**Adjustable bottle-top dispenser, up to 1 ml**

**Who and why**
- Laboratory staff dose small amounts of aggressive reagent many times a day. Pouring and pipetting from the bottle waste reagent and expose the hands.
- They need a hand-operated dispenser that stays on the reagent bottle.

**Dose**
- Any setting from 0.1 to 1 ml, in steps of 0.025 ml or finer, locked against drift.
- Error of 10 µl at most, checked by weighing.
- Users can correct at least ±10 µl, in steps of 2 µl or finer. A changed factory calibration must stay visible.

**Fit**
- GL45 bottle neck (45 × 4 thread), 30 mm bore.
- Draws from bottles 150 to 220 mm deep below the rim.
- At most 190 mm above the rim at rest, 260 mm in use.
- Jet at least 115 mm from the bottle's axis. It turns all round, so the label stays in view.
- Under 250 g without bottle.

**Use and safety**
- Under 8 N of hand force with water.
- No drip after a dose; a filled pump must not empty itself.
- No liquid if the spout is missing.
- Withstands a 30 N press with the outlet closed, and 20 N knocks on spout end or top.

**Environment**
- Water, salts, concentrated acids, alkalis, solvents, at 15 to 40 °C. Hydrofluoric acid, aqua regia and halogens are excluded.
- Autoclaved assembled, 121 °C, 15 minutes.

**Business**
- 20,000 a year; factory cost €35 at most.
- We are a mid-sized laboratory-ware maker with moulding, machining, glass-working and assembly. Suppliers cover stamping, die casting, sintering, extrusion, rubber, springs, plating and turned parts.

## Design

**How long a millilitre should be**

The dose is bore area times stroke, so the bore decides both accuracy and height. At 6 mm bore the permitted 10 µl is only 0.35 mm of stroke, and the play between mouldings would use up much of that. At 3.5 mm the stroke grows to 104 mm, which puts the top about 210 mm above the rim against a limit of 190.

I take 4.5 mm. The area is 15.9 mm², the stroke 62.9 mm and the dose 1000.4 µl; 10 µl is then 0.63 mm. One 0.02 ml step is 1.26 mm, which can be read and can be moulded as a tooth.

A scale above the cylinder would add its own 57 mm and break the height limit. Instead the handle is a sleeve that slides down over the cylinder and carries the scale on its front.

**A film for a seal**

A PTFE lip on the piston is the usual answer. At 121 °C it would grow about 0.06 mm across 4.5 mm, creep against the glass and come back loose. I use a ground piston in a glass cylinder with a 5 µm gap a side and let the liquid seal it. At 0.6 bar, with 43 mm of land engaged, water leaks π·4.5·0.005³·0.06/(12·10⁻⁹·43), about 0.2 µl/s.

The cylinder is borosilicate. The piston is quartz glass, which expands less, so heat opens the gap. Only a 45 mm land is ground to fit; the rest is 0.05 mm a side smaller, so a slight bow in the tube cannot bind it. A moulded-on PP head floats 3 mm each way in the adjuster's slot, which keeps the hand's side load off the glass.

**Holding glass in plastic**

The cylinder's ground foot seals on a milled floor in a PFA valve block. A PP-GF30 jacket surrounds the glass, screws onto the block and seats on a broad shoulder. With the sleeve raised, a 20 N knock on the top bends the jacket's foot with about 3.6 N·m, or 12 MPa.

A hard clamp on the glass would go slack in the autoclave, because 100 mm of jacket grows about 0.4 mm more than the cylinder. A 7 × 3 FFKM O-ring, squeezed from 3 to 2.3 mm, keeps part of its squeeze. Its load is estimated at 145 N, which gives 4.5 MPa on the foot. A 30 N press with the outlet closed makes 30/15.9 = 1.9 MPa. The stop ring that squeezes the O-ring also ends both strokes and guides the sleeve.

**Three balls, one of them a lock**

A ball in a cage admits liquid from below. The outlet ball is spring-loaded: about 0.5 N on a 3.5 mm seating circle opens at roughly 0.5 bar. The moving handle, estimated at 47 g, makes only 0.3 bar, so the outlet stays shut under a raised handle and the jet stops cleanly. But 0.3 bar also drives 0.2·0.3/0.6 = 0.1 µl/s past the piston, which would lose a raised millilitre in under three hours. The sleeve therefore has a drag of about 1 N, twice the handle's weight of 0.46 N.

The drag comes from a 0.5 mm spring-hard steel wire across the sleeve's foot. It presses on the round jacket, so it works however the sleeve is turned. The wire is 22 mm long and bowed 0.9 mm. The foot's play takes 0.15 mm of that, and the rest gives 48·190 000·0.00307·0.75/22³ = 2.0 N. The wire rubs on one side of the jacket and the foot on the other, so at a friction of 0.25 the drag is 2·0.25·2.0 = 1.0 N; at 0.15 it is still 0.6 N. A plastic finger would relax in the autoclave; steel keeps its load. The slots that grip the wire's ends do relax, and a round wire could then roll its bow away from the jacket. Its ends must therefore be pressed flat, to the slots' 0.42 mm, so that they cannot turn.

A tap would rely on the user to close it. Instead the same spring pushes a third ball toward a seat facing the spout, and a probe on the spout's plug holds that ball open. Pull the plug 1.2 mm and the ball is home, while the plug's sealing bead stays in its bore for 6.5 mm.

Solid platinum-iridium would be the safest spring wire, but it takes 0.2 g a unit, 4 kg a year. The cost aim decides for 316 steel under hard gold. It also favours glass valve seats, made with the same grinding skills as the other glass.

**A spout that pressure cannot push off**

With the outlet closed, 1.9 MPa on the 7 mm plug pushes with about 73 N. Friction should not carry that. The spout housing slides 4 mm down a carrier and hooks its lugs behind six ears on the front cover. A spring finger keeps it down.

A 20 N knock at the nozzle makes 2.1 N·m at the cover. Over the 20 mm from the housing's lower edge to the upper lugs this is about 52 N a lug, which bends an ear's root, 3 mm high and 2 mm thick, at 52·1.1/2 = 29 MPa. That is high for PP, and the ears are the spout's weak spot. They must become 3 mm thick, which gives 52·1.1/4.5 = 13 MPa. The nozzle stands 131.5 mm out. Its red cap stays on a hinged tether.

**Setting the dose and correcting it**

A friction clamp alone could slip after the plastic relaxes in the autoclave. A segment with four teeth therefore engages a scalloped track in the sleeve, one scallop to a step. Two turns of the knob free it. Its upper end meets the stop ring and limits the lift.

The lower stop is the adjuster, on an M24 × 1.5 thread. A flag with six sides below and eight above locks it every 15°, which is 0.06 mm or 1 µl. The flag sits under a disc in the top cap. Tearing the disc out to reach it leaves the red flag in view for good.

**Reaching the floor and letting air in**

Two FEP tubes telescope. A bead on the inner tube, 6.4 mm in a 6.2 mm bore, seals and slides. The outer tube's mitred end keeps the bottle's floor from closing it. Air enters through a hollow vent cap and a riser in the block. A loose ring clamps the block's flange to the rim, so the pump can swivel.

**Processes**

At 20,000 a year the plastic parts, tubes apart, are injection moulded, most with walls near 2 mm and 0.7° of draft.
- Ring, jacket, stop ring, mount and spout cap have unscrewing cores. The mount's two threads share one pitch, so one core forms both.
- The block is moulded with stock, then its sealing floors are milled and its ports tapped.
- Coupling, nozzle, tube bead, piston head and stop segment are moulded over their inserts, so those joints need no fasteners.
- Cylinders are cut from precision-bore tube and gauged, and each piston is ground to its own cylinder.
- Tubes are extruded; the discharge tube is bent warm.
- Glass balls, the O-ring and the M4 × 16 screw are bought; the spring supplier also makes the drag wire.

**Assembly**

1. Build both valves; stake the discharge valve over its seat.
2. Fit the lock to the front shell and press the drag wire into the rear one; weld the shells.
3. Press the cylinder into the block. Add bottle ring, jacket, covers and vent cap.
4. Slide on the sleeve, with a cone on the jacket's end to lead the drag wire over it. The cone's 0.1 mm skirt covers the thread, where the wire would catch, and still passes the foot's 0.15 mm of play. Put thrust pad, O-ring and stop ring in through its neck.
5. Screw in the valves, plug in the spout and lower its housing.
6. Fit piston, adjuster and mount. Calibrate by weighing water drawn through a test hose on the filling valve, then fit flag and top cap.
7. Push on the filling tubes.

**Verdicts**

The model still lacks changes that the design needs: the flats on the drag wire's ends, the weld between top cap and mount, the thicker ears, a longer calibration travel, and acid-proof materials for spout cap and drag wire.

- Range and steps: met, 0.1 to 1 ml in 0.02 ml (limit 0.025); the teeth lock it.
- Error within 10 µl: to be tested by weighing, at 15 and 40 °C too; 20 °C of warming lengthens the PP sleeve's stroke by about 0.2 mm, or 3 µl.
- Correction: steps met, 1 µl (limit 2). Range not shown: the travel gives ±12 µl, but only 0.12 mm is spare for the factory's calibration; the stops' tolerances must be summed and the travel lengthened to suit. Lasting sign: missed if someone pulls the whole top cap off its catches and snaps it back; it holds only when the disc is torn out. The cap must be welded to the mount after calibration; a trial has to show that this leaves the disc's seam whole.
- GL45 fit: met, 45 × 4 thread, and 14.5 mm across in the 30 mm bore. Full turn: met, the swivel has no stop.
- Bottle depth: met, 131 to 246 mm (asked: 150 to 220).
- Height: met, 169 mm at rest (limit 190) and 232 mm raised (limit 260).
- Jet: met, 131.5 mm (at least 115).
- Mass: estimated at 185 g; to be weighed.
- Hand force: estimated at 2 to 3 N with water, and 6 N at the stops, with the drag's 1 N included; to be tested.
- Drip and missing spout: provided for; to be tested.
- Raised pump: the drag, estimated at 1.0 N, exceeds the handle's 0.46 N, but lasts only if the wire's ends have their flats; to be tested with them, also after the autoclave and long use.
- 30 N press, outlet closed: when new, the foot's clamping pressure exceeds the liquid's; after the autoclave the O-ring must still give 1.9·32 = 61 N, or it needs a spring behind it. Plug and cap seals to be tested.
- 20 N knocks: the jacket is lightly stressed, the ears' roots are not until thickened; the block's softer PFA ribs must still be worked out; to be tested.
- Autoclave: to be tested, above all the O-ring's remaining load.
- Chemicals: to be tested. The gold must be free of pores, strong alkali slowly etches glass, the PP spout cap meets drops of strong acid, and acid fumes can reach the bare drag wire. The cap must change to ETFE and the wire to a nickel alloy such as C-276.
- Cost: not costed; parts and labour must be priced against the €35 before release. Plated spring, glass seats and bought precision tube serve it.

Trade-offs I accept: about 160 µl lies between the valves, so priming takes several strokes at small settings. Plugging in the spout and first moving the outer filling tube each take an estimated 45 N. Not accepted, but open: until it is welded, the top cap holds by two 0.3 mm catches, which a hard jerk at the upper stop could pull off; the weld must take that jerk and needs a pull-off test.

design.py (build123d, millimetres) builds the pieces and their assembly, and ends with product, the parts list, where each made piece names the folder of its shop programs. Its other words: bodies: what moves as one, the first standing still; joins: how the copies of a body hold; joints: a tree, each at 0 in the pose drawn; after: joints that move first; holds_by: the pair that keeps a setting, or hand, or load; stops: copies that meet at the end of a range; followers: pushed along until they touch; springs: their two ends; order: each copy with the way it comes from, and how far; show: about six seconds of the product at work; comes_out: pulls right out; slack: loose by nature, but captive; prop: only held or worked on; pushed: stays until it is moved on; limbs: a latch, tab or flap that bends as part of its piece; yearly: how many are made in a year; spec: the ratings, loads, sizes and flows of such a product. Part 1 of 2:

FILE: design.py
"""Adjustable bottle-top dispenser, 0.1 to 1 ml, on a 500 ml bottle."""
from functools import cache
from math import atan2, cos, degrees, pi, radians, sin, sqrt, tan

from build123d import *


# Heights count from the underside of the bottle ring; the spout points to -y.
WALL = 2
PLAY = 0.2  # a side, between mouldings
PRESS = 0.08  # on the diameter, for what is machined, or also clamped, barbed, keyed or welded
SEAL = 0.2  # on the diameter, for the filling tubes, which seal by their fit alone
DRAFT_ANGLE = 0.7
DRAFT = tan(radians(DRAFT_ANGLE))
FALL = 0.07  # of shoulders that are moulded sideways

# Bottle and ring: GL45, 45 x 4
BOTTLE_D, BOTTLE_H, BOTTLE_WALL, BOTTLE_BORE = 86, 176, 3, 30  # 500 ml
GL45, GL45_PITCH, GL45_FROM, GL45_TO = 45, 4, 9, 19
SHOULDER_Z, BEAD_Z = 107, 148.5
RIM_Z = 21
BASE_Z = BOTTLE_H - RIM_Z
RING_D, RING_H, RING_TOP, RING_GROOVES = 54, 21.5, 26, 48

# Valve block
FLANGE_D, FLANGE_TOP, DRUM_D = 42, 23.5, 38.6  # the flange passes the crests of the ring's thread, 42.3
DECK_Z, DECK_TOP, DECK_BORE = 26.6, 28.6, 33
PORT_D, PORT_PITCH, PORT_DEPTH, PORT_TAPPED, PORT_BOSS = 12, 1, 9.5, 7.5, 17
INLET_Z = RIM_Z + PORT_DEPTH
OUTLET_Y, OUTLET_Z = -8, 49
VENT_D, VENT_Y, VENT_Z, RISER_Y, RISER_D = 8, 8, 44, 10, 2.4
PASSAGE, WELL_D, WELL_Z = 1.6, 4.8, 48  # the piston ends in the well, level with the outlet, so no air stays above it
NECK_D, NECK_PITCH, NECK_BORE, NECK_FROM, NECK_TOP, SOCKET_TOP = 20, 1.5, 12.4, 58.3, 65.3, 57.5
RIB_T, RIB_FOOT, RIB_HEAD = 3.2, 16, 15

# Covers
COVER_D, COVER_Z, COVER_TOP, COVER_ROUND = 53.4, 22.3, 66.8, 4
DIMPLE_R, DIMPLE_X, DIMPLE_Z, DIMPLE_BLEND = 21, 24.2, 44, 8
BOSS_W, BOSS_Y, BOSS_Z, BOSS_TOP = 13.8, -27, 29.3, 62.8
HOOK_X, HOOK_Y, HOOK_ROOT, HOOK_W, HOOK_T, BARB = 19.5, 7, 18, 4.4, 1.9, 0.8
EAR_ZS, EAR_H, EAR_X, EAR_TIP, EAR_Y = (32, 40, 48), 3, 9, 11, -30
VENT_PAD_Y, VENT_HEAD_D, VENT_STEM = 26.8, 17, 15.3

# Pump: 1 ml = bore area x stroke
BORE, PISTON_GAP = 4.5, 0.005  # each piston is ground to its own cylinder
STROKE = round(1000 / (pi * BORE**2 / 4), 1)
DIVISION, DIVISIONS = STROKE / 50, 45  # 0.02 ml each
SETTING = DIVISIONS * DIVISION
LIFT = STROKE + PLAY  # of the sleeve: the piston's head has end play
CYLINDER_D, CYLINDER_Z, CYLINDER_L, CYLINDER_LAND = 9, 51, 107, 8
CYLINDER_TOP = CYLINDER_Z + CYLINDER_L
JACKET_D, HUB_D, FOOT_D, FOOT_TOP = 16, 24, 25, 68
JACKET_TOP, JACKET_AF = CYLINDER_TOP + 1.5, 26
PAD_D, PAD_H, PAD_FLANGE, PAD_BORE = 12.8, 3.7, 1.5, 5.2
CUSHION_BORE, CUSHION_CORD, CUSHION_H, CUSHION_ROOM = 7, 3, 2.3, 13.8  # O-ring 7 x 3, squeezed 23%: about 145 N
CUSHION_Z = CYLINDER_TOP + PAD_H
STOP_D, STOP_Z, STOP_TOP, SKIRT_TOP, STOP_RIBS = 27.5, 152, CUSHION_Z + CUSHION_H + WALL, 173, 4
ADJUSTER_D, ADJUSTER_L, ADJUSTER_FROM, ADJUSTER_TRAVEL, KEY_AF = 24, 15, 8, 0.75, 4
HEAD_D, HEAD_H, HEAD_Z, FLOAT = 12, 4.5, 6, 3  # the piston's head, from the adjuster's foot
PISTON_Z, PISTON_LAND, PISTON_RELIEF = OUTLET_Z, 45, 0.05  # only the land fits the bore, so the tube's bow cannot bind it
PISTON_GRIP, GROOVE_AT, GROOVE_W, GROOVE_DEEP = 3.3, 1.6, 1, 0.25
PISTON_D, PISTON_L = BORE - 2 * PISTON_GAP, STOP_TOP + HEAD_Z + PISTON_GRIP - PISTON_Z

# Sleeve; heights from its lower end
SLEEVE_Z, SLEEVE_H, SLEEVE_TURN, FLARE_Z, FLARE_D = 69, 105, 37, 90, 43.2
CROWN, CREASE, SHOULDER, FLANK = (0, -16.6), (8.6, -16), (16.6, -3.6), (17.6, 0)
LAND_Y, FOOT_PLAY = -16.4, 0.15
TRACK_Y, TRACK_W, TOOTH_H, RAIL_Y, RAIL_W = -14.4, 10.4, 0.45, -13.9, 14  # scallops between two smooth rails
SLOT_W, SLOT_ARCH, POINTER_Z = 4.4, 0.4, 11
DRAG_D, DRAG_L, DRAG_Z, DRAG_BOW = 0.5, 22, 3.5, 0.9  # steel wire, bowed before it is fitted: about 2 N on the jacket
TICK_W, TICK_DEEP, TICK_SHORT, TICK_LONG = 0.35, 0.25, 4.5, 9.5
MOUNT_THREAD, MOUNT_PITCH, MOUNT_NECK, MOUNT_BORE, NECK_FOOT_D = 34, 1.5, 8, 28, 36.6  # the adjuster has the same pitch
MOUNT_D, MOUNT_Z, MOUNT_TOP, FLAG_AF, FLAG_Z = 37.8, 2, 10.5, 16, 9  # from the sleeve's top
MOUNT_ROOF = STOP_TOP + ADJUSTER_L + ADJUSTER_TRAVEL - SLEEVE_Z - SLEEVE_H
CAP_D, CAP_H, BREAK_D = 43.6, 15.5, 19
CAP_BORE, CAP_BEAD, CAP_CATCH, DOGS, DOG_W = 39.5, 0.55, 0.3, 6, 2

# Volume lock
POINTER_R, POINTER_TIP, POINTER_T = 6.8, 8.8, 3
KNOB_D, KNOB_TIP_D, KNOB_L, KNOB_FLUTES, KNOB_TAPPED = 11.5, 6.4, 16.5, 10, 10.5
SEGMENT_T, SEGMENT_FLOOR, SEGMENT_DOWN, SEGMENT_TEETH = 4.8, 2, 8.3, 4
TONGUE_W, TONGUE_H, TONGUE_DOWN, TONGUE_UP, OVERRUN = SLOT_W - PLAY, 1.9, 4.7, 8.7, 0.3
SCREW_D, SCREW_PITCH, SCREW_L, SCREW_AF, SCREW_HEAD = 4, 0.7, 16, 7, 2.8  # ISO 4017 M4x16

# Valves
BALL_D, BALL_LIFT, GUIDE_D = 5, 1.2, 5.3
SEAT_D, SEAT_H, SEAT_BORE, SEAT_MOUTH, SEAT_BACK, SEAT_BEAD = 8, 3.5, 3, 5, 7.2, 7.4
BALL_RISE = BALL_D / sqrt(2) - SEAT_MOUTH / 2  # centre above the seat's face
CAGE_H, NOSE_D, NOSE_L, THREAD_END, INLET_AF, OUTLET_AF = 6.2, 10.6, 3.5, 10.5, 13, 11
SET_BACK = 0.3  # of the discharge valve's nose and collar, so that its thread clamps the seat and nothing else
CAGE_BORE, CAGE_SLOT, CAGE_SUNK = 5.6, 1.4, 0.1
CAGE_ROOF = CAGE_H - BALL_RISE - BALL_LIFT - sqrt(BALL_D**2 - CAGE_SLOT**2) / 2
SPRING_D, SPRING_WIRE, SPRING_L, SPRING_FREE, SPRING_COILS = 3.6, 0.3, 7, 9.8, 11  # opens at 0.5 bar
SPRING_NEST = sqrt(BALL_D**2 - (SPRING_D - 2 * SPRING_WIRE) ** 2) / 2
CHECK_AT = SEAT_H + BALL_RISE
SAFETY_AT = CHECK_AT + 2 * SPRING_NEST + SPRING_L
SAFETY_APEX = SAFETY_AT + BALL_LIFT + BALL_D / sqrt(2)
VALVE_L, PLUG_D, PLUG_L, PROBE_D, PROBE_BORE = 33, 7, 9, 2.8, 1.2
LIP_L, LIP_BORE, LIP_D, SOCKET_FROM, SOCKET_DRILL, SOCKET_DEPTH = 2.5, 5.8, 7.15, 1.5, 6.8, 10  # a beaded lip in a reamed bore
PROBE_L = VALVE_L - SAFETY_AT - sqrt(BALL_D**2 - PROBE_BORE**2) / 2
COLLAR_AT, THROAT = OUTLET_Y - BOSS_Y + SET_BACK, PROBE_D + 2 * PLAY
NIPPLE_FROM, NIPPLE_TO, NIPPLE_BORE, OLIVE_D = 14, 25, 2.8, 5.3

# Telescoping filling tube, 125 to 240 long
FILL_D, FILL_BORE, FILL_OUTER_D, FILL_SLIDE = 6, 4.8, 7.4, 6.2
FILL_L, FILL_INNER_L, FILL_DRAWN, FILL_LAP, FILL_MITRE = 125, 120, 36, 10, 25
BEAD_D, BEAD_L, BEAD_CREST, BEAD_ROOT, BEAD_BORE, BEAD_MOUTH = FILL_SLIDE + SEAL, 3.2, (1.4, 2), 4, 3, 3.8

# Spout
TIP_Y, BEND_R, BEND_Z, BEND_W = -131.5, 22, 39, 4.9
ARM_WIDTHS = (BOSS_W, 13.3, 12.8, 12.3, 11.7, 11, 10.2, 9.2, 8, 6.6, 5.4, BEND_W)  # half widths at even steps, from the boss to the bend
ARM_DEPTHS = (36, 36, 36, 36, 36, 35, 32, 27, 22, 18, 16, 15)
UNDERSIDE = [(-64.5, BOSS_Z), (-70.5, 37.7), (-77, 44), (-85.5, 48.8), (-97, 51.7), (-110, 52.3), (-118, 51.6), (-123.5, 48.6), (-126.3, 43), (-127, 38)]
ARM_Y, LUG_Y = BOSS_Y - 0.15, EAR_Y + 0.1
ARM_WALL, COLLAR_W, COLLAR_Z, COLLAR_H = 1.7, 5.5, 34.5, 6
WINDOW_W, WINDOW_Y, WINDOW_Z = 3, -94, 44
GRIP_Y, GRIP_PITCH, GRIP_Z, GRIP_TOPS = -29.5, 3, 31.5, (49.5, 49, 48.5, 48, 47, 46, 45, 43.5, 41.5, 39, 36.5, 34)
LATCH_LIFT, GUIDE_X, GUIDE_TIP, GUIDE_T = 4, 8.3, 10.1, 3.6
FINGER_W, FINGER_T, FINGER_ROOT, CLICK, CLICK_ANGLE = 9, 1.1, 30.8, 0.75, 60
COUPLING_Y, COUPLING_FLANGE, SPIGOT_D, SPIGOT_L, SPIGOT_BARB = OUTLET_Y - VALVE_L, 3, 7, 10, 0.3
CARRIER_Y, CARRIER_Z, CARRIER_FLOOR, CARRIER_TOP = COUPLING_Y - COUPLING_FLANGE, 39.2, 43, 51
CARRIER_CREST, CHEEK_T, CHEEK_TOP = OUTLET_Z + SPIGOT_D / 2 + 2, 1.4, 49
STEP_T, STEP_ROUND = 1.1, 0.4
STEP_YS, STEP_ZS, STEP_GAPS, STEP_WS, STEP_LEANS = (-70.5, -74.7), (39, CARRIER_FLOOR), (4, 2.6), (8.9, 8.4), (0.7, 1.4)  # lower and upper blade
KNUCKLE_Y, KNUCKLE_D, KNUCKLE_TOP, KNUCKLE_ROUND = -61, 15, 40, 4
BRIDGE_Y, BRIDGE_Z = KNUCKLE_Y + KNUCKLE_D / 2 + 1, KNUCKLE_TOP + LATCH_LIFT + PLAY
HINGE_Y, HINGE_Z, AXLE_D, HINGE_SLACK, AXLE_SNAP, SHANK_W = -57.5, 32.3, 2.4, 3.5, 0.3, 4  # the tether's hinge
TROUGH_YS = (HINGE_Y - HINGE_SLACK - AXLE_D / 2, HINGE_Y + AXLE_D / 2 + PLAY)
TROUGH_ZS = (HINGE_Z - AXLE_D / 2 - 0.1, HINGE_Z + AXLE_D / 2 + PLAY)

# Discharge tube, nozzle, cap and tether
NOZZLE_D, NOZZLE_PITCH, NOZZLE_Z, NOZZLE_L, NOZZLE_THREAD = 6, 1.5, 15.5, 25.5, (10, 14.5)
SPARE_THREAD, NOZZLE_BARB, LEDGE_Z = 1.5, 0.6, 38.2
TIP_D, TIP_TAPER, TIP_SEAT = 2.8, 0.13, 2.5  # the tip's cone, on the diameter, and the length of it that wedges in the cap
NOZZLE_TOP = NOZZLE_Z + NOZZLE_L
TUBE_D, TUBE_BORE, TUBE_RISE, TUBE_R, TUBE_CREST = 3, PROBE_BORE, 6, 12, 55
TUBE_IN_PLUG, TUBE_IN_NOZZLE = 5, 15
TUBE_START = COUPLING_Y + TUBE_IN_PLUG
TUBE_DROP = TUBE_CREST - TUBE_R - (NOZZLE_TOP - TUBE_IN_NOZZLE)
TUBE_SLOPE = (TUBE_CREST - OUTLET_Z - 2 * TUBE_R * (1 - cos(radians(TUBE_RISE)))) / sin(radians(TUBE_RISE))
TUBE_LEVEL = TUBE_START - TIP_Y - TUBE_R * (1 + 2 * sin(radians(TUBE_RISE))) - TUBE_SLOPE * cos(radians(TUBE_RISE))
SPOUT_CAP_Z, SPOUT_CAP_H, SPOUT_CAP_D, SPOUT_CAP_FLUTES = 13.4, 19, 13, 6
LOOP_Z, LOOP_D, LOOP_T, STRAP_D = 29.8, 11.2, 1.2, 1.6
LOOP_GROOVE = (LOOP_Z - SPOUT_CAP_Z - LOOP_T / 2 - 1, LOOP_Z - SPOUT_CAP_Z + LOOP_T / 2 + 0.1)  # with room for the loop to tilt
YOKE_R, YOKE_T, YOKE_TOP, YOKE_NOTCH, YOKE_DIP = 9.3, 1.25, 38, 9.5, 34.2
YOKE_Y = KNUCKLE_Y - YOKE_R
STRAP = (Vector(0, TIP_Y + LOOP_D / 2 + 0.7, LOOP_Z), Vector(0, YOKE_Y + YOKE_T / 2, HINGE_Z))

BOTTOM = (Align.CENTER, Align.CENTER, Align.MIN)


def turned(*corners, rounds=()):
    """A solid round z from (radius, z) corners; rounds: (corner's index, radius)."""
    with BuildPart() as body:
        with BuildSketch(Plane.XZ) as outline:
            Polygon(*corners, align=None)
            for index, radius in rounds:
                fillet(outline.vertices().sort_by_distance(corners[index])[0], radius)
        revolve(axis=Axis.Z)
    return body.part


def rod(d, start, end):
    return Solid.make_cylinder(d / 2, abs(end - start), Plane.XY.offset(min(start, end)))


def bar(xs, ys, zs):
    return Solid.make_box(*(abs(b - a) for a, b in (xs, ys, zs)), Plane((min(xs), min(ys), min(zs))))


def peg(d, root, tip):
    """A round pin or core with draft, d across at its root."""
    return turned((0, root), (d / 2, root), (d / 2 - DRAFT * abs(tip - root), tip), (0, tip))


def rib(xs, ys, root, tip):
    """A flat rib or core with draft, xs by ys at its root."""
    with BuildPart() as body:
        with BuildSketch(Plane.XY.offset(root)):
            with Locations((sum(xs) / 2, sum(ys) / 2)):
                Rectangle(abs(xs[1] - xs[0]), abs(ys[1] - ys[0]))
        extrude(amount=tip - root, taper=DRAFT_ANGLE)
    return body.part


def between(low, high, reach=30):
    """The room between two levels that close in toward front and rear: draft for pieces that part at y = 0."""
    drop = reach * DRAFT
    with BuildPart() as room:
        with BuildSketch(Plane.YZ):
            Polygon((-reach, low + drop), (0, low), (reach, low + drop), (reach, high - drop), (0, high), (-reach, high - drop), align=None)
        extrude(amount=reach, both=True)
    return room.part


def outward(y, z, side=-1):
    """Lays a piece's z along the spout (side -1) or to the rear (side 1)."""
    return Location((0, y, z), (-90 * side, 0, 0))


def flute(radius, length, growth):
    """A cutter for grip grooves: round at its lower end, widening upward."""
    return turned((0, 0), (radius, 0), (radius + growth, length), (0, length), rounds=[(1, 0.9 * radius)])


# The block's ports: z runs outward from each floor
INLET = Location((0, 0, INLET_Z), (180, 0, 0))
OUTLET = outward(OUTLET_Y, OUTLET_Z)
VENT = outward(VENT_Y, VENT_Z, 1)
PORTS = ((INLET, PORT_D), (OUTLET, PORT_D), (VENT, VENT_D))


def make_bottle():
    r, neck, bore, inner = BOTTLE_D / 2, GL45 / 2, BOTTLE_BORE / 2, BOTTLE_D / 2 - BOTTLE_WALL
    with BuildPart() as bottle:
        add(turned((0, 0), (r, 0), (r, SHOULDER_Z), (neck - 0.5, BEAD_Z - 7.5), (neck - 0.5, BEAD_Z - 3.5), (neck + 2.5, BEAD_Z), (neck - 1, BEAD_Z + 3.5),
                   (neck - 1, BASE_Z + GL45_FROM - 1), (neck, BASE_Z + GL45_FROM), (neck, BASE_Z + GL45_TO), (neck - 1.5, BOTTLE_H), (0, BOTTLE_H),
                   rounds=[(1, 8), (2, 60), (3, 6), (5, 2.5)]))
        add(turned((0, 4), (inner, 4), (inner, SHOULDER_Z - 1), (18, BEAD_Z - 7.5), (18, BASE_Z + 5), (bore, BASE_Z + 15), (bore, BOTTLE_H), (0, BOTTLE_H),
                   rounds=[(1, 5), (2, 57), (3, 10), (4, 10), (5, 10)]), mode=Mode.SUBTRACT)
    return bottle.part


def make_bottle_ring():
    r, thread, hole = RING_D / 2, GL45 / 2, DRUM_D / 2 + PLAY
    with BuildPart() as ring:
        add(turned((thread + 0.6, 0), (r - 1, 0), (r, 1.5), (r - 0.25, RING_H - 0.5), (r - 0.7, RING_H), (24.3, RING_H), (24.2, RING_TOP),
                   (hole, RING_TOP), (hole, FLANGE_TOP - PLAY * FALL), (thread, FLANGE_TOP - (thread - DRUM_D / 2) * FALL), (thread, GL45_FROM),
                   (thread + 0.4, GL45_FROM - 1)))
        with PolarLocations(r + 0.5, RING_GROOVES):
            add(Pos(0, 0, 3) * flute(1.2, RING_H, 0.3), mode=Mode.SUBTRACT)
    return ring.part


def port(d):
    """A tapped port with a flat floor at z = 0."""
    return turned((0, 0), ((d - PORT_PITCH) / 2, 0), ((d - PORT_PITCH) / 2, PORT_DEPTH - PORT_TAPPED), (d / 2, PORT_DEPTH - PORT_TAPPED),
                  (d / 2, PORT_DEPTH), (0, PORT_DEPTH))


def passages():
    return [rod(PASSAGE, RIM_Z, CYLINDER_Z), OUTLET * rod(PASSAGE, OUTLET_Y, 1), Pos(0, RISER_Y) * rod(RISER_D, RIM_Z, VENT_Z)]


def shoulder(r):
    """A corner on the face where the jacket seats on the block."""
    return r, NECK_FROM - (r - NECK_D / 2) * FALL


def make_valve_block():
    drum, step, boss, neck, socket = DRUM_D / 2, DECK_BORE / 2 - PLAY, PORT_BOSS / 2, NECK_D / 2, (CYLINDER_D - PRESS) / 2
    with BuildPart() as ribs:  # they carry the cylinder and the outlet down to the flange
        with BuildSketch(Plane.XY.offset(DECK_TOP - 0.5)):
            Polygon((0, RIB_T / 2), (RIB_FOOT, RIB_T / 2 - RIB_FOOT * DRAFT), (RIB_FOOT, 0), (0, 0), align=None)
            mirror(about=Plane.YZ)
            mirror(about=Plane.XZ)
            Rectangle(RIB_T, 2 * RIB_FOOT)
        extrude(amount=SOCKET_TOP - DECK_TOP)
        add(turned((0, DECK_Z), (RIB_FOOT - 0.1, DECK_Z), (RIB_HEAD - 0.5, NECK_FROM), (0, NECK_FROM)), mode=Mode.INTERSECT)
    with BuildPart() as block:
        add(turned((0, RIM_Z), (boss, RIM_Z), (boss + 0.1, DECK_Z), (step - 2.4, DECK_Z), (step - 2.3, DECK_Z - 2.3), (drum - 2.4, DECK_Z - 2.3),
                   (drum - 2.3, RIM_Z), (FLANGE_D / 2, RIM_Z), (FLANGE_D / 2, FLANGE_TOP - (FLANGE_D / 2 - drum) * FALL), (drum, FLANGE_TOP),
                   (drum, DECK_Z - (drum - step) * FALL), (step, DECK_Z), (step, DECK_TOP), (boss, DECK_TOP + 0.5), (boss, INLET_Z + 2), (3.6, INLET_Z + 3.3),
                   (3.6, WELL_Z - 2), (7, WELL_Z + 0.5), (7, NECK_FROM - 3), (RIB_HEAD, NECK_FROM - 2.4), shoulder(RIB_HEAD), shoulder(neck),
                   (neck, NECK_TOP), (0, NECK_TOP)))
        add(OUTLET * turned((0, -6), (2.6, -6), (2.6, -2.6), (boss, -2), (boss, PORT_DEPTH), (0, PORT_DEPTH)))
        add(VENT * turned((0, -2), (VENT_D / 2 + 2, -1.6), (VENT_D / 2 + 2, PORT_DEPTH), (0, PORT_DEPTH)))
        add(ribs.part)
        add(Pos(0, RISER_Y) * turned((0, RIM_Z), (3.2, RIM_Z), (3.3, DECK_Z + 1), (2.8, INLET_Z + 3), (2.8, VENT_Z - 3), (0, VENT_Z - 3)))
        add([place * port(d) for place, d in PORTS], mode=Mode.SUBTRACT)
        add(turned((0, WELL_Z), (WELL_D / 2, WELL_Z), (WELL_D / 2, CYLINDER_Z), (socket, CYLINDER_Z), (socket, SOCKET_TOP),
                   (NECK_BORE / 2 - 0.1, SOCKET_TOP + 1.7), (NECK_BORE / 2, NECK_TOP), (0, NECK_TOP)), mode=Mode.SUBTRACT)
        add(passages(), mode=Mode.SUBTRACT)
    return block.part


@cache
def cover_form(inset):
    """The covers' dimpled drum, inset from the outside, with its draft toward +y."""
    r, top, foot = COVER_D / 2 - inset, COVER_TOP - inset, COVER_Z - inset
    with BuildPart() as form:
        add(turned((0, foot), (r, foot), (r - 0.5, top - 1), (FOOT_D / 2 + 0.5, top), (0, top), rounds=[(2, COVER_ROUND - inset)]))
        with Locations(*[Pos(side * (DIMPLE_X + DIMPLE_R), 0) * outward(0, DIMPLE_Z, 1) for side in (1, -1)]):
            Cone(DIMPLE_R + inset - 1.4, DIMPLE_R + inset + 1.4, 40, mode=Mode.SUBTRACT)
        if not inset:
            fillet([e for e in form.edges() if abs(e.center().Z - DIMPLE_Z) < DIMPLE_R / 2 and e.geom_type == GeomType.BSPLINE], DIMPLE_BLEND)
    return form.part


@cache
def cover_half():
    with BuildPart() as half:
        add(cover_form(0))
        add(cover_form(WALL), mode=Mode.SUBTRACT)
        add(rod(COVER_D - WALL, DECK_Z, DECK_TOP + 1) - between(DECK_TOP, COVER_TOP))  # deck
        add([rod(DECK_BORE, DECK_Z, DECK_TOP + 1), rod(HUB_D + PLAY, NECK_FROM, COVER_TOP)], mode=Mode.SUBTRACT)
        split(bisect_by=Plane.XZ, keep=Keep.BOTTOM)
    return half.part


def cover_lap(play=0):
    """The lip that lines the two covers up along their seam."""
    with BuildPart() as lap:
        for inset, mode in ((1.1 - play, Mode.ADD), (WALL + 10 * play, Mode.SUBTRACT)):
            extrude(section(cover_form(inset), Plane.XZ, mode=Mode.PRIVATE), 1.4 + play, dir=(0, 1, 0), mode=mode)
        add([rod(COVER_D, 0, DECK_TOP + 3 - play), rod(COVER_D - 10 - 2 * play, 0, COVER_TOP)], mode=Mode.SUBTRACT)
    return lap.part


def arch(half_width, depth, inset=0):
    """The spout's section, its crown at the origin: a half round on two legs that spread."""
    r, foot = half_width - inset, half_width - inset + (depth - half_width) * 1.5 * DRAFT
    with BuildSketch() as outline:
        with BuildLine():
            ThreePointArc((-r, -half_width), (0, -inset), (r, -half_width))
            Polyline((r, -half_width), (foot, -depth), (-foot, -depth), (-r, -half_width))
        make_face()
    return outline.face()


def boss_form(inset):
    with BuildPart() as form:
        extrude(outward(BOSS_Y + inset, BOSS_TOP) * arch(BOSS_W, BOSS_TOP - BOSS_Z - inset, inset), 12, dir=(0, 1, 0), taper=-1)
    return form.part


def ear_window(side, z):
    return outward(BOSS_Y, z) * rib((side * (EAR_X - 0.05), side * (EAR_TIP + 0.2)), (-0.2, EAR_H + 0.2), -WALL - 0.5, BOSS_Y - EAR_Y)


def make_front_cover():
    with BuildPart() as cover:
        add(boss_form(0))
        add(cover_form(WALL).mirror(Plane.XZ), mode=Mode.SUBTRACT)
        add([cover_half().mirror(Plane.XZ), cover_lap()])
        add(boss_form(WALL), mode=Mode.SUBTRACT)
        add(OUTLET * rod(PORT_D + 2 * PLAY, 0, VALVE_L), mode=Mode.SUBTRACT)
        for side in (1, -1):
            reach = BOSS_Y - EAR_Y + WALL
            add(outward(BOSS_Y, 0) * rib((side * (EAR_X - 1.8), side * EAR_X), (EAR_ZS[0] - 1, EAR_ZS[-1] + EAR_H + 1.5), 0, reach))  # rail
            for z in EAR_ZS:  # ears for the spout housing, a window behind each
                add(outward(BOSS_Y, z) * rib((side * (EAR_X - 1), side * EAR_TIP), (0, EAR_H), 0, reach))
                add(ear_window(side, z), mode=Mode.SUBTRACT)
            arm = outward(0, DECK_TOP, 1) * rib((side * HOOK_X - HOOK_W / 2, side * HOOK_X + HOOK_W / 2), (HOOK_ROOT * DRAFT, -HOOK_T),
                                                -HOOK_ROOT, HOOK_Y + 2.5)
            add(arm & cover_form(WALL / 2))
            with BuildSketch(Plane.YZ.offset(side * HOOK_X)):  # barb
                with Locations((HOOK_Y, DECK_TOP)):
                    Polygon((0, 0.5), (0, -BARB), (0.6, -BARB), (2.3, 0.5), align=None)
            extrude(amount=HOOK_W / 2 - 0.5, both=True)
    return cover.part


def make_rear_cover():
    with BuildPart() as cover:
        add(cover_half())
        add(cover_lap(0.05), mode=Mode.SUBTRACT)
        add(bar((-COVER_D, COVER_D), (0, 0.3), (COVER_Z, COVER_TOP)) - cover_form(0.6), mode=Mode.SUBTRACT)  # seam
        add(outward(VENT_PAD_Y, VENT_Z, 1) * turned((0, -2.2), (VENT_HEAD_D / 2 + 1, -2.2), (VENT_HEAD_D / 2 + 0.5, 0), (0, 0)) - cover_form(1))
        add(VENT * rod(VENT_D + 2 * PLAY, 0, VENT_PAD_Y), mode=Mode.SUBTRACT)
        with Locations(*[(side * HOOK_X, HOOK_Y + 1.5 - PLAY, DECK_Z) for side in (1, -1)]):
            Box(HOOK_W, 3, WALL + 1, align=BOTTOM, mode=Mode.SUBTRACT)
    return cover.part


def make_vent_cap():
    head = VENT_HEAD_D / 2
    with BuildPart() as cap:
        add(turned((2.2, -VENT_STEM), (VENT_D / 2, -VENT_STEM), (VENT_D / 2, 0), (head, (head - VENT_D / 2) * FALL), (head, 1.6), (head - 3, 2.8), (0.6, 3),
                   (0.6, 0.4), (2, 0.4)))
        add(bar((-5, 5), (-0.9, 0.9), (1.8, 4)), mode=Mode.SUBTRACT)  # coin slot
    return cap.part


def make_cylinder():
    r, bore = CYLINDER_D / 2, BORE / 2
    with BuildPart() as cylinder:
        add(turned((bore, 0), (CYLINDER_LAND / 2, 0), (r, 1.2), (r, CYLINDER_L), (bore + 0.3, CYLINDER_L), (bore, CYLINDER_L - 0.6)))
    return cylinder.part


def make_thrust_pad():
    """Passes the cushion ring's load to the glass, whose ground foot seals on the block."""
    stem, flange, bore, neck = CYLINDER_D / 2, PAD_D / 2, PAD_BORE / 2, PAD_H - PAD_FLANGE
    with BuildPart() as pad:
        add(turned((bore, 0), (stem, 0), (stem, neck), (flange, neck), (flange, PAD_H), (bore + 0.5, PAD_H), (bore, neck)))
    return pad.part


def make_cushion_ring():
    with BuildPart() as ring:
        Torus((CUSHION_BORE + CUSHION_CORD) / 2, CUSHION_CORD / 2)
    return ring.part


def piston_outside():
    """Land, relieved shank, and the groove that holds the head."""
    land, shank, low, high = PISTON_D / 2, PISTON_D / 2 - PISTON_RELIEF, PISTON_L - GROOVE_AT - GROOVE_W / 2, PISTON_L - GROOVE_AT + GROOVE_W / 2
    return [(land - 0.3, 0), (land, 0.6), (land, PISTON_LAND), (shank, PISTON_LAND + 1), (shank, low - GROOVE_DEEP), (shank - GROOVE_DEEP, low),
            (shank - GROOVE_DEEP, high), (shank, high + GROOVE_DEEP), (shank, PISTON_L - 0.25), (shank - 0.25, PISTON_L)]


def make_piston():
    with BuildPart() as piston:
        add(turned((0, 0), *piston_outside(), (0, PISTON_L)))
    return piston.part


def make_piston_head():
    with BuildPart() as head:
        add(peg(HEAD_D, 0, HEAD_H))
        add(Pos(0, 0, PISTON_GRIP - PISTON_L) * make_piston(), mode=Mode.SUBTRACT)
    return head.part


def make_jacket():
    """Its hub seats on the block's shoulder, which takes side loads off the neck and the glass."""
    neck, hub, flange, roof = NECK_D / 2, HUB_D / 2, RIB_HEAD - 0.3, NECK_TOP + 0.3
    with BuildPart() as jacket:
        add(turned(shoulder(neck + 0.3), shoulder(flange), (flange, NECK_FROM + 2), (hub, NECK_FROM + 2.4), (hub, COVER_TOP), (FOOT_D / 2, COVER_TOP),
                   (FOOT_D / 2, FOOT_TOP - 0.2), (JACKET_D / 2, FOOT_TOP), (JACKET_D / 2, JACKET_TOP), (CYLINDER_D / 2 + 0.15, JACKET_TOP), (5.6, roof),
                   (neck, roof), (neck, NECK_FROM + 1)))
        with BuildSketch():  # spanner flats
            RegularPolygon(JACKET_AF / 2, 6, major_radius=False, rotation=30)
        extrude(amount=JACKET_TOP, mode=Mode.INTERSECT)
    return jacket.part


def make_stop_ring():
    """Tightened on the jacket's end, it squeezes the cushion ring and ends both strokes; its skirt guides the sleeve."""
    r, room, end, top, skirt = STOP_D / 2, CUSHION_ROOM / 2, JACKET_TOP - STOP_Z, STOP_TOP - STOP_Z, SKIRT_TOP - STOP_Z
    with BuildPart() as ring:
        add(turned((JACKET_D / 2, 0), (r - skirt * DRAFT, 0), (r, skirt - 0.5), (r - 0.3, skirt), (r - 1.6, skirt), (r - 1.9, 3), (10.2, 3), (10.1, end + 1),
                   (8.7, end + 2.5), (8.6, top), (4.8, top), (PAD_BORE / 2 + 0.2, top - WALL + 0.4), (PAD_BORE / 2 + 0.2, top - WALL), (room, top - WALL),
                   (room + 0.05, end), (JACKET_D / 2, end)))
        with PolarLocations(10.4, STOP_RIBS):  # a tube key reaches them through the sleeve's neck
            add(rib((-2.1, 2.1), (-0.8, 0.8), 2.5, top - 1))
    return ring.part


def sleeve_section(z, inset=0, flare=0):
    """Six-sided with a crowned front and back; at flare 1 it has become the circle under the cap."""
    facet = (Vector(CREASE) + Vector(SHOULDER)) / 2
    quarter = [Vector(p) for p in (CROWN, CREASE, facet, SHOULDER, FLANK)]
    quarter = [p * (1 - inset / 16) * (1 - flare) + p.normalized() * (FLARE_D / 2 - inset) * flare for p in quarter]
    half = quarter + [Vector(p.X, -p.Y) for p in quarter[-2:0:-1]]
    points = half + [-p for p in half]
    with BuildSketch() as outline:
        with BuildLine():
            for k in range(0, 16, 2):
                a, b, c = points[k - 1], points[k], points[k + 1]
                ThreePointArc(a, b, c) if flare or k % 4 == 0 else Line(a, c)
        make_face()
    return Pos(0, 0, z) * outline.face()


@cache
def sleeve_form(inset):
    with BuildPart() as form:
        extrude(sleeve_section(6, inset), FLARE_Z - 6, dir=(0, 0, 1))
        loft([sleeve_section(FLARE_Z + (SLEEVE_H - FLARE_Z) * k / 3, inset, flare) for k, flare in enumerate((0, 0.19, 0.59, 1))])
        if inset:
            extrude(sleeve_section(inset, inset), 6 - inset, dir=(0, 0, 1))
        else:
            loft([sleeve_section(0, 0.3), sleeve_section(1, -0.3), sleeve_section(6)], ruled=True)
        add(between(inset, SLEEVE_H - inset), mode=Mode.INTERSECT)
    return form.part


@cache
def sleeve_shell():
    with BuildPart() as shell:
        add(sleeve_form(0))
        add(sleeve_form(WALL), mode=Mode.SUBTRACT)
        add(rod(JACKET_D + 2 * FOOT_PLAY, 0, 3), mode=Mode.SUBTRACT)
    return shell.part


def sleeve_neck():
    """Whole, on the rear shell; its foot is welded under the front shell's roof, so both carry it."""
    with BuildPart() as neck:
        add([rod(MOUNT_THREAD, SLEEVE_H - 3, SLEEVE_H + MOUNT_NECK), rod(NECK_FOOT_D, SLEEVE_H - 3, SLEEVE_H) & between(0, SLEEVE_H - WALL / 2)])
        add(between(0, SLEEVE_H - WALL), mode=Mode.SUBTRACT)
    return neck.part


def neck_bore():
    """The stop ring goes in through it."""
    return peg(MOUNT_BORE + 0.2, SLEEVE_H + MOUNT_NECK, SLEEVE_H - 3)


def weld_lap(side, play=0):
    """A shear joint, as welded: the lap's outer face is fused to the rear shell."""
    return bar((side * (15.5 - 10 * play), side * 16.4), (0, 1.2 + play), (7 - play, FLARE_Z - 1 + play))


def scallops(first, count, root):
    """The track's teeth, one to a division, as (y, z) corners."""
    return [(root + TOOTH_H * (k % 2), first + k * DIVISION / 2) for k in range(2 * count + 1)]


def make_sleeve_front():
    slot = (POINTER_Z - TONGUE_DOWN - OVERRUN, POINTER_Z + SETTING + TONGUE_UP + OVERRUN)
    crease, along = Vector(-CREASE[0], CREASE[1]), Vector(CREASE[0] - SHOULDER[0], SHOULDER[1] - CREASE[1]).normalized()
    with BuildPart() as shell:
        add(sleeve_shell())
        split(bisect_by=Plane.XZ, keep=Keep.TOP)
        add([weld_lap(1), weld_lap(-1)])
        add(sleeve_neck(), mode=Mode.SUBTRACT)
        add(bar((-RAIL_W / 2, RAIL_W / 2), (RAIL_Y, TRACK_Y - 1), (1, FLARE_Z)))
        track = scallops(POINTER_Z - (SEGMENT_TEETH + 1) * DIVISION / 2, DIVISIONS + SEGMENT_TEETH + 1, TRACK_Y)
        with BuildSketch(Plane.YZ):
            Polygon(*track, (RAIL_Y, track[-1][1] + DIVISION / 2), (RAIL_Y, track[0][1] - DIVISION / 2), align=None)
        extrude(amount=TRACK_W / 2, both=True, mode=Mode.SUBTRACT)
        add(bar((-CREASE[0], CREASE[0]), (LAND_Y, LAND_Y - 1), (0, slot[1] + SLOT_ARCH)), mode=Mode.SUBTRACT)
        with BuildSketch(Plane.XZ):
            with BuildLine():
                edge = Polyline((SLOT_W / 2, slot[1]), (SLOT_W / 2, slot[0]), (-SLOT_W / 2, slot[0]), (-SLOT_W / 2, slot[1]))
                ThreePointArc(edge @ 1, (0, slot[1] + SLOT_ARCH), edge @ 0)
            make_face()
        extrude(amount=1 - LAND_Y, dir=(0, -1, 0), mode=Mode.SUBTRACT)
        ticks = [Pos(crease.X, crease.Y, POINTER_Z + k * DIVISION) * Rot(0, 0, degrees(atan2(along.Y, along.X)))
                 * bar((-1, TICK_SHORT if k % 5 else TICK_LONG), (-TICK_DEEP, 1), (-TICK_W / 2, TICK_W / 2)) for k in range(DIVISIONS + 1)]
        add(ticks, mode=Mode.SUBTRACT)
    return shell.part


def make_sleeve_rear():
    with BuildPart() as shell:
        add(sleeve_shell())
        split(bisect_by=Plane.XZ, keep=Keep.BOTTOM)
        add(sleeve_neck())
        add([weld_lap(1, 0.05), weld_lap(-1, 0.05), neck_bore()], mode=Mode.SUBTRACT)
        add(bar((-0.6, 0.6), (-RAIL_Y, 15), (POINTER_Z, FLARE_Z)))  # runs on the stop ring, opposite the track
        back, grip = JACKET_D / 2 + DRAG_D, (DRAG_D - PRESS) / 2
        add([bar((side * 9.8, side * 11.8), (back - 1, 10.6), (1, DRAG_Z + 1.5)) for side in (1, -1)])  # posts, slotted for the drag wire's ends
        add(bar((-DRAG_L / 2 - 0.1, DRAG_L / 2 + 0.1), (back - 2, back), (DRAG_Z - grip, DRAG_Z + grip)), mode=Mode.SUBTRACT)
    return shell.part


def make_drag_wire():
    """As fitted, straight across the sleeve's foot; it presses on the jacket and so holds the raised sleeve. Its ends still lack their flats."""
    with BuildPart() as wire:
        Cylinder(DRAG_D / 2, DRAG_L)
    return wire.part


def make_piston_mount():
    r, thread, hub, lobe = MOUNT_D / 2, MOUNT_THREAD / 2, ADJUSTER_D / 2, CAP_BORE / 2 - CAP_BEAD + CAP_CATCH
    with BuildPart() as mount:
        add(turned((r - 1, MOUNT_Z), (lobe, MOUNT_Z), (lobe, MOUNT_Z + 0.5), (r - 1, MOUNT_Z + 5)) & bar((-CAP_D, CAP_D), (-4, 4), (0, CAP_H)))  # catches
        add(turned((thread, MOUNT_Z), (r, MOUNT_Z), (r - 0.15, MOUNT_TOP - 1), (r - 0.8, MOUNT_TOP), (6, MOUNT_TOP), (6, MOUNT_ROOF), (hub, MOUNT_ROOF),
                   (hub, 0), (hub + 1.6, 0), (hub + 1.8, MOUNT_NECK), (thread, MOUNT_NECK)))
        with PolarLocations(13.4, DOGS):  # the top cap turns it by these
            add(rib((-1.8, 1.8), (-DOG_W / 2, DOG_W / 2), MOUNT_TOP, MOUNT_TOP + 1.8))
        with BuildSketch(Plane.XY.offset(FLAG_Z)):
            RegularPolygon(FLAG_AF / 2, 8, major_radius=False, rotation=22.5)
        extrude(amount=MOUNT_TOP - FLAG_Z, mode=Mode.SUBTRACT)
    return mount.part


def tee_slot():
    """Takes the piston's head from the side; the mount's hub closes it."""
    with BuildPart() as slot:
        for d, low, high in ((PISTON_D, 0, HEAD_Z), (HEAD_D, HEAD_Z - PLAY, HEAD_Z + HEAD_H)):
            with BuildSketch(Plane.XY.offset(low)):
                SlotCenterPoint((0, -ADJUSTER_D), (0, 0), d + 2 * FLOAT)
            extrude(amount=high - low)
    return slot.part


def make_adjuster():
    r, roof = ADJUSTER_D / 2, HEAD_Z + HEAD_H + WALL
    with BuildPart() as adjuster:
        add(turned((0, 0), (7.5, 0), (8, 2.5), (r - 0.8, HEAD_Z - 1), (r - 0.8, ADJUSTER_FROM - 0.5), (r, ADJUSTER_FROM), (r, ADJUSTER_L),
                   (r - 2.6, ADJUSTER_L), (r - 2.8, roof), (4.2, roof), (4, ADJUSTER_L), (0, ADJUSTER_L)))
        add(tee_slot(), mode=Mode.SUBTRACT)
        with BuildSketch(Plane.XY.offset(ADJUSTER_L)):
            RegularPolygon(KEY_AF / 2 + 0.05, 6, major_radius=False)
        extrude(amount=HEAD_Z - ADJUSTER_L, mode=Mode.SUBTRACT)
    return adjuster.part


def make_flag():
    """Six sides in the adjuster and eight in the mount lock the calibration every 15 degrees, 1 microlitre."""
    top = MOUNT_TOP - FLAG_Z
    with BuildPart() as flag:
        with BuildSketch():
            RegularPolygon((FLAG_AF - PLAY) / 2, 8, major_radius=False, rotation=22.5)
        extrude(amount=top)
        with BuildSketch():
            RegularPolygon(KEY_AF / 2 - 0.05, 6, major_radius=False)
        extrude(amount=-5)
        with BuildSketch(Plane.XY.offset(top)):  # tab to lift it by
            SlotOverall(8, 1.4)
        extrude(amount=2.6)
    return flag.part


def make_top_cap():
    r, room, bead, seam = CAP_D / 2, CAP_BORE / 2, MOUNT_Z - CAP_CATCH, BREAK_D / 2
    with BuildPart() as cap:
        add(turned((room + 0.3, 0.3), (r - 0.4, 0.3), (r, 1), (r - 0.2, 6), (r - 1.2, CAP_H - 1.3), (8, CAP_H - 0.1), (0, CAP_H), (0, CAP_H - WALL),
                   (12, CAP_H - WALL - 0.3), (12.1, MOUNT_TOP), (13.5, MOUNT_TOP), (13.6, CAP_H - WALL - 0.4), (MOUNT_D / 2, CAP_H - WALL - 0.8),
                   (MOUNT_D / 2 + 0.1, MOUNT_TOP - 4), (room, MOUNT_Z + 2), (room, bead + CAP_BEAD), (room - CAP_BEAD, bead),
                   rounds=[(4, 2.5), (3, 30), (5, 60)]))
        add(turned((4.7, CAP_H - 1), (4.8, MOUNT_TOP + PLAY), (5.8, MOUNT_TOP + PLAY), (5.9, CAP_H - 1)))  # keeps the flag down
        with PolarLocations(13, DOGS):
            add(rib((-1.5, 1.5), (-DOG_W / 2 - PLAY, DOG_W / 2 + PLAY), MOUNT_TOP, CAP_H - WALL - 0.5), mode=Mode.SUBTRACT)
        # the cover tears out along this seam, and bares the red flag for good
        for root, tip, half in ((CAP_H, CAP_H - 0.55, 0.3), (CAP_H - WALL - 0.5, CAP_H - 0.9, 0.7)):
            add(turned((seam - half, root), (seam + half, root), (seam + half / 2, tip), (seam - half / 2, tip)), mode=Mode.SUBTRACT)
        with Locations((-3.2, 0, CAP_H)):
            CounterSinkHole(0.6, 1, 3)
    return cap.part


# The lock's pieces lie along z, which points out of the sleeve; their y is up.
SCREW_SEAT = Pos(0, 0, -SEGMENT_FLOOR) * Rot(0, 180, 0)


def make_pointer():
    with BuildPart() as pointer:
        with BuildSketch():
            with BuildLine():
                x = -POINTER_R**2 / POINTER_TIP
                y = sqrt(POINTER_R**2 - x**2)
                ThreePointArc((x, -y), (POINTER_R, 0), (x, y))
                Polyline((x, y), (-POINTER_TIP, 0), (x, -y))
            make_face()
        extrude(amount=POINTER_T, dir=(0, 0, 1), taper=8)
        add([bar((-TONGUE_W / 2, TONGUE_W / 2), (way * 3, way * TONGUE_DOWN), (-TONGUE_H, 0)) for way in (1, -1)])
        Hole(SCREW_D / 2 + 0.1)
    return pointer.part


def make_stop_segment():
    """Moulded round the screw. Loosened and pushed by the knob, it leans on the rails with one end, which lifts its teeth clear."""
    top, face = STOP_Z - LIFT - SLEEVE_Z - POINTER_Z, TRACK_Y - RAIL_Y - 0.05
    teeth = [(z, -y) for y, z in scallops(-(SEGMENT_TEETH + 1) * DIVISION / 2, SEGMENT_TEETH + 1, 0)[1:-1]]
    with BuildPart() as segment:
        with BuildSketch(Plane.YZ):
            Polygon((0.3 - SEGMENT_DOWN, face), (top, face), (top, 0.8 - SEGMENT_T), (TONGUE_DOWN, -SEGMENT_T), (-TONGUE_DOWN, -SEGMENT_T),
                    (-SEGMENT_DOWN, 0.8 - SEGMENT_T), (-SEGMENT_DOWN, face - 0.3), align=None)
        extrude(amount=RAIL_W / 2 - PLAY, both=True)
        with BuildSketch(Plane.YZ):
            Polygon(*teeth, (teeth[-1][0], -1), (teeth[0][0], -1), align=None)
        extrude(amount=TRACK_W / 2 - PLAY, both=True)
        add(bar((-TONGUE_W / 2, TONGUE_W / 2), (TONGUE_DOWN + PLAY, TONGUE_UP), (face, TONGUE_H)))  # runs in the slot
        add([rib((-4.8, 4.8), ys, -SEGMENT_T, -SEGMENT_FLOOR - 0.3) for ys in ((5.2, top - 1.6), (1.4 - SEGMENT_DOWN, -5.2))], mode=Mode.SUBTRACT)
        add(SCREW_SEAT * make_lock_screw(), mode=Mode.SUBTRACT)
    return segment.part


def make_lock_screw():
    with BuildPart() as screw:
        with BuildSketch():
            RegularPolygon(SCREW_AF / 2, 6, major_radius=False)
        extrude(amount=SCREW_HEAD)
        add(rod(SCREW_D, -SCREW_L, 0))
    return screw.part


def make_lock_knob():
    r, tip, core = KNOB_D / 2, KNOB_TIP_D / 2, (SCREW_D - SCREW_PITCH) / 2
    with BuildPart() as knob:
        add(turned((SCREW_D / 2, 0), (r, 0), (r - 0.1, 1.5), (r - 1, 3.5), (tip, KNOB_L), (1.5, KNOB_L), (1.2, KNOB_L - 0.4), (0, KNOB_L - 0.4),
                   (0, KNOB_TAPPED + 3), (core, KNOB_TAPPED + 2), (core, KNOB_TAPPED), (SCREW_D / 2, KNOB_TAPPED), rounds=[(4, 0.8)]))
        with PolarLocations(r - 0.5, KNOB_FLUTES):
            add(Pos(0, 0, 3.5) * Rot(0, -6.5, 0) * flute(0.9, KNOB_L, 0), mode=Mode.SUBTRACT)
    return knob.part


# The valves lie along z, from the face that seals on the block.
def seat_outside():
    """Stepped at the back, where the discharge valve is staked over it, with a lead-in at each end."""
    r = SEAT_D / 2
    return [(SEAT_BACK / 2, 0), (SEAT_BACK / 2, 0.9), (r, 1.4), (r, SEAT_H - 0.5), (r - 0.3, SEAT_H)]


def make_valve_seat():
    bore = SEAT_BORE / 2
    with BuildPart() as seat:
        add(turned((bore, 0), *seat_outside(), (SEAT_MOUTH / 2, SEAT_H), (bore, SEAT_H - (SEAT_MOUTH - SEAT_BORE) / 2)))
    return seat.part


def make_ball():
    with BuildPart() as ball:
        Sphere(BALL_D / 2)
    return ball.part


def make_valve_spring():
    """Only its hard gold, thick enough to be free of pores, meets the reagent and the balls."""
    with BuildPart() as spring:
        Cylinder(SPRING_D / 2, SPRING_L, align=BOTTOM)
        Hole(SPRING_D / 2 - SPRING_WIRE)
    return spring.part


def valve_nose(face):
    return [(0, face), (NOSE_D / 2, face), (NOSE_D / 2, NOSE_L - 0.7), (PORT_D / 2, NOSE_L)]


def make_filling_valve():
    """Its nose seals on the port's floor."""
    floor, seat, stem, olive = CAGE_H + SEAT_H, (SEAT_D - PRESS) / 2, (FILL_BORE + SEAL) / 2, OLIVE_D / 2
    with BuildPart() as valve:
        with BuildSketch(Plane.XY.offset(THREAD_END)):
            RegularPolygon(INLET_AF / 2, 6, major_radius=False, rotation=30)
        extrude(amount=NIPPLE_FROM - THREAD_END)
        add(rod(INLET_AF + 1.5, 0, NIPPLE_TO), mode=Mode.INTERSECT)
        add(turned(*valve_nose(0), (PORT_D / 2, THREAD_END), (stem, THREAD_END + 1), (stem, NIPPLE_TO - 5), (olive, NIPPLE_TO - 4), (olive, NIPPLE_TO - 3),
                   (stem - 0.3, NIPPLE_TO), (0, NIPPLE_TO)))
        add([turned((0, 0), (seat + 0.3, 0), (seat, 0.5), (seat, floor), (0, floor)), peg(NIPPLE_BORE, NIPPLE_TO, floor)], mode=Mode.SUBTRACT)
    return valve.part


def make_ball_cage():
    """Close round the ball, to keep the dead volume small; liquid passes at the ends of the slot in its roof."""
    r, bore = SEAT_D / 2, CAGE_BORE / 2
    with BuildPart() as cage:
        add(turned((0, CAGE_SUNK), (r, CAGE_SUNK), (r, CAGE_H - 0.5), (r - 0.3, CAGE_H), (bore + 0.05, CAGE_H), (bore, CAGE_ROOF), (0, CAGE_ROOF)))
        with BuildSketch():
            SlotOverall(CAGE_BORE - 0.2, CAGE_SLOT)
        extrude(amount=CAGE_ROOF, mode=Mode.SUBTRACT)
    return cage.part


def make_discharge_valve():
    room, socket, drill, seat, floor = 3.1, PLUG_D / 2, SOCKET_DRILL / 2, (SEAT_D - PRESS) / 2, VALVE_L - SOCKET_DEPTH
    with BuildPart() as valve:
        with BuildSketch(Plane.XY.offset(COLLAR_AT)):  # its end stands clear of the cover's rails, for the spanner
            RegularPolygon(OUTLET_AF / 2, 6, major_radius=False, rotation=30)
        extrude(amount=VALVE_L - COLLAR_AT)
        add(turned(*valve_nose(SET_BACK), (PORT_D / 2, COLLAR_AT), (7, COLLAR_AT), (7, COLLAR_AT + 1.2), (0, COLLAR_AT + 1.2)))
        add(turned((0, SET_BACK), (seat + 0.1, SET_BACK), (SEAT_BEAD / 2, 0.8), (SEAT_BEAD / 2, 1), (seat, 1.35),  # staked over the seat's step
                   (seat, SEAT_H), (room + 0.15, SEAT_H), (room, SAFETY_APEX - room), (THROAT / 2, SAFETY_APEX - THROAT / 2),
                   (THROAT / 2, floor - 1.1), (drill, floor), (drill, floor + 0.5), (socket, floor + 0.5), (socket, VALVE_L - SOCKET_FROM),
                   (socket + 0.4, VALVE_L), (0, VALVE_L)), mode=Mode.SUBTRACT)
        with PolarLocations(0, 4, 45):  # they guide the balls
            add(bar((GUIDE_D / 2, room + 0.4), (-0.45, 0.45), (SEAT_H, SAFETY_APEX - GUIDE_D / 2 + 0.1)))
    return valve.part


def make_filling_tube():
    with BuildPart() as tube:
        Cylinder(FILL_D / 2, FILL_INNER_L, align=BOTTOM)
        Hole(FILL_BORE / 2)
    return tube.part


def make_tube_bead():
    """It seals and slides in the extension tube, which is pushed on over it."""
    crest = [(BEAD_D / 2, z) for z in BEAD_CREST]
    with BuildPart() as bead:
        add(turned((BEAD_BORE / 2, -BEAD_ROOT), (FILL_BORE / 2, -BEAD_ROOT), (FILL_BORE / 2, 0), (FILL_D / 2, 0), *crest,
                   (FILL_D / 2 - 0.1, BEAD_L), (BEAD_MOUTH / 2, BEAD_L)))
    return bead.part

def make_extension_tube():
    with BuildPart() as tube:
        Cylinder(FILL_OUTER_D / 2, FILL_L + FILL_OUTER_D, align=BOTTOM)
        Hole(FILL_SLIDE / 2)
        split(bisect_by=Plane((0, 0, FILL_L), z_dir=(-tan(radians(FILL_MITRE)), 0, 1)), keep=Keep.BOTTOM)
    return tube.part


def make_coupling():
    """Moulded onto the discharge tube. Pressure in the groove behind its lip presses the bead harder into the valve's bore."""
    bore, tube, probe, plug, bead, spigot = PROBE_BORE / 2, TUBE_D / 2, PROBE_D / 2, PLUG_D / 2 - 0.05, LIP_D / 2, SPIGOT_D / 2
    root, collar, end = LIP_L - PLUG_L, COUPLING_FLANGE + GUIDE_T + 0.1, COUPLING_FLANGE + SPIGOT_L
    with BuildPart() as coupling:
        add(turned((bore, -PROBE_L), (probe, -PROBE_L), (probe + 0.1, root), (LIP_BORE / 2 - 0.1, root), (LIP_BORE / 2, -PLUG_L),
                   (plug - 0.1, -PLUG_L), (bead, 0.6 - PLUG_L), (bead, 1 - PLUG_L), (plug - 0.05, 1.3 - PLUG_L), (plug, 0), (5, 0),
                   (5, COUPLING_FLANGE), (spigot, COUPLING_FLANGE), (spigot, collar), (spigot + SPIGOT_BARB, collar), (spigot + SPIGOT_BARB, collar + 1),
                   (tube + 1, end), (tube, end), (tube, -TUBE_IN_PLUG), (bore, -TUBE_IN_PLUG)))
        add(bar((-2, 2), (-0.5, 0.5), (-PROBE_L, 1.6 - PROBE_L)), mode=Mode.SUBTRACT)  # liquid passes the safety ball here
    return coupling.part


def step_blade(y, foot, gap, width, lean):
    """A thin blade beside the tube: widest at its foot, its outer edge leaning in."""
    with BuildPart() as blade:
        with BuildSketch(Plane.XZ.offset(-y)) as outline:
            Polygon((gap, foot), (width, foot), (width - lean, foot + 4), (width - lean - 0.1, CHEEK_TOP), (gap + 0.2, CHEEK_TOP), align=None)
            fillet(outline.vertices().group_by(Axis.Y)[0], STEP_ROUND)
        extrude(amount=STEP_T, dir=(0, 1, 0))
        upper, lower = (rib((0, 2 * width), (y, y + STEP_T), CARRIER_FLOOR, end) for end in (CHEEK_TOP, BOSS_Z))
        add(upper + lower, mode=Mode.INTERSECT)
    return blade.part
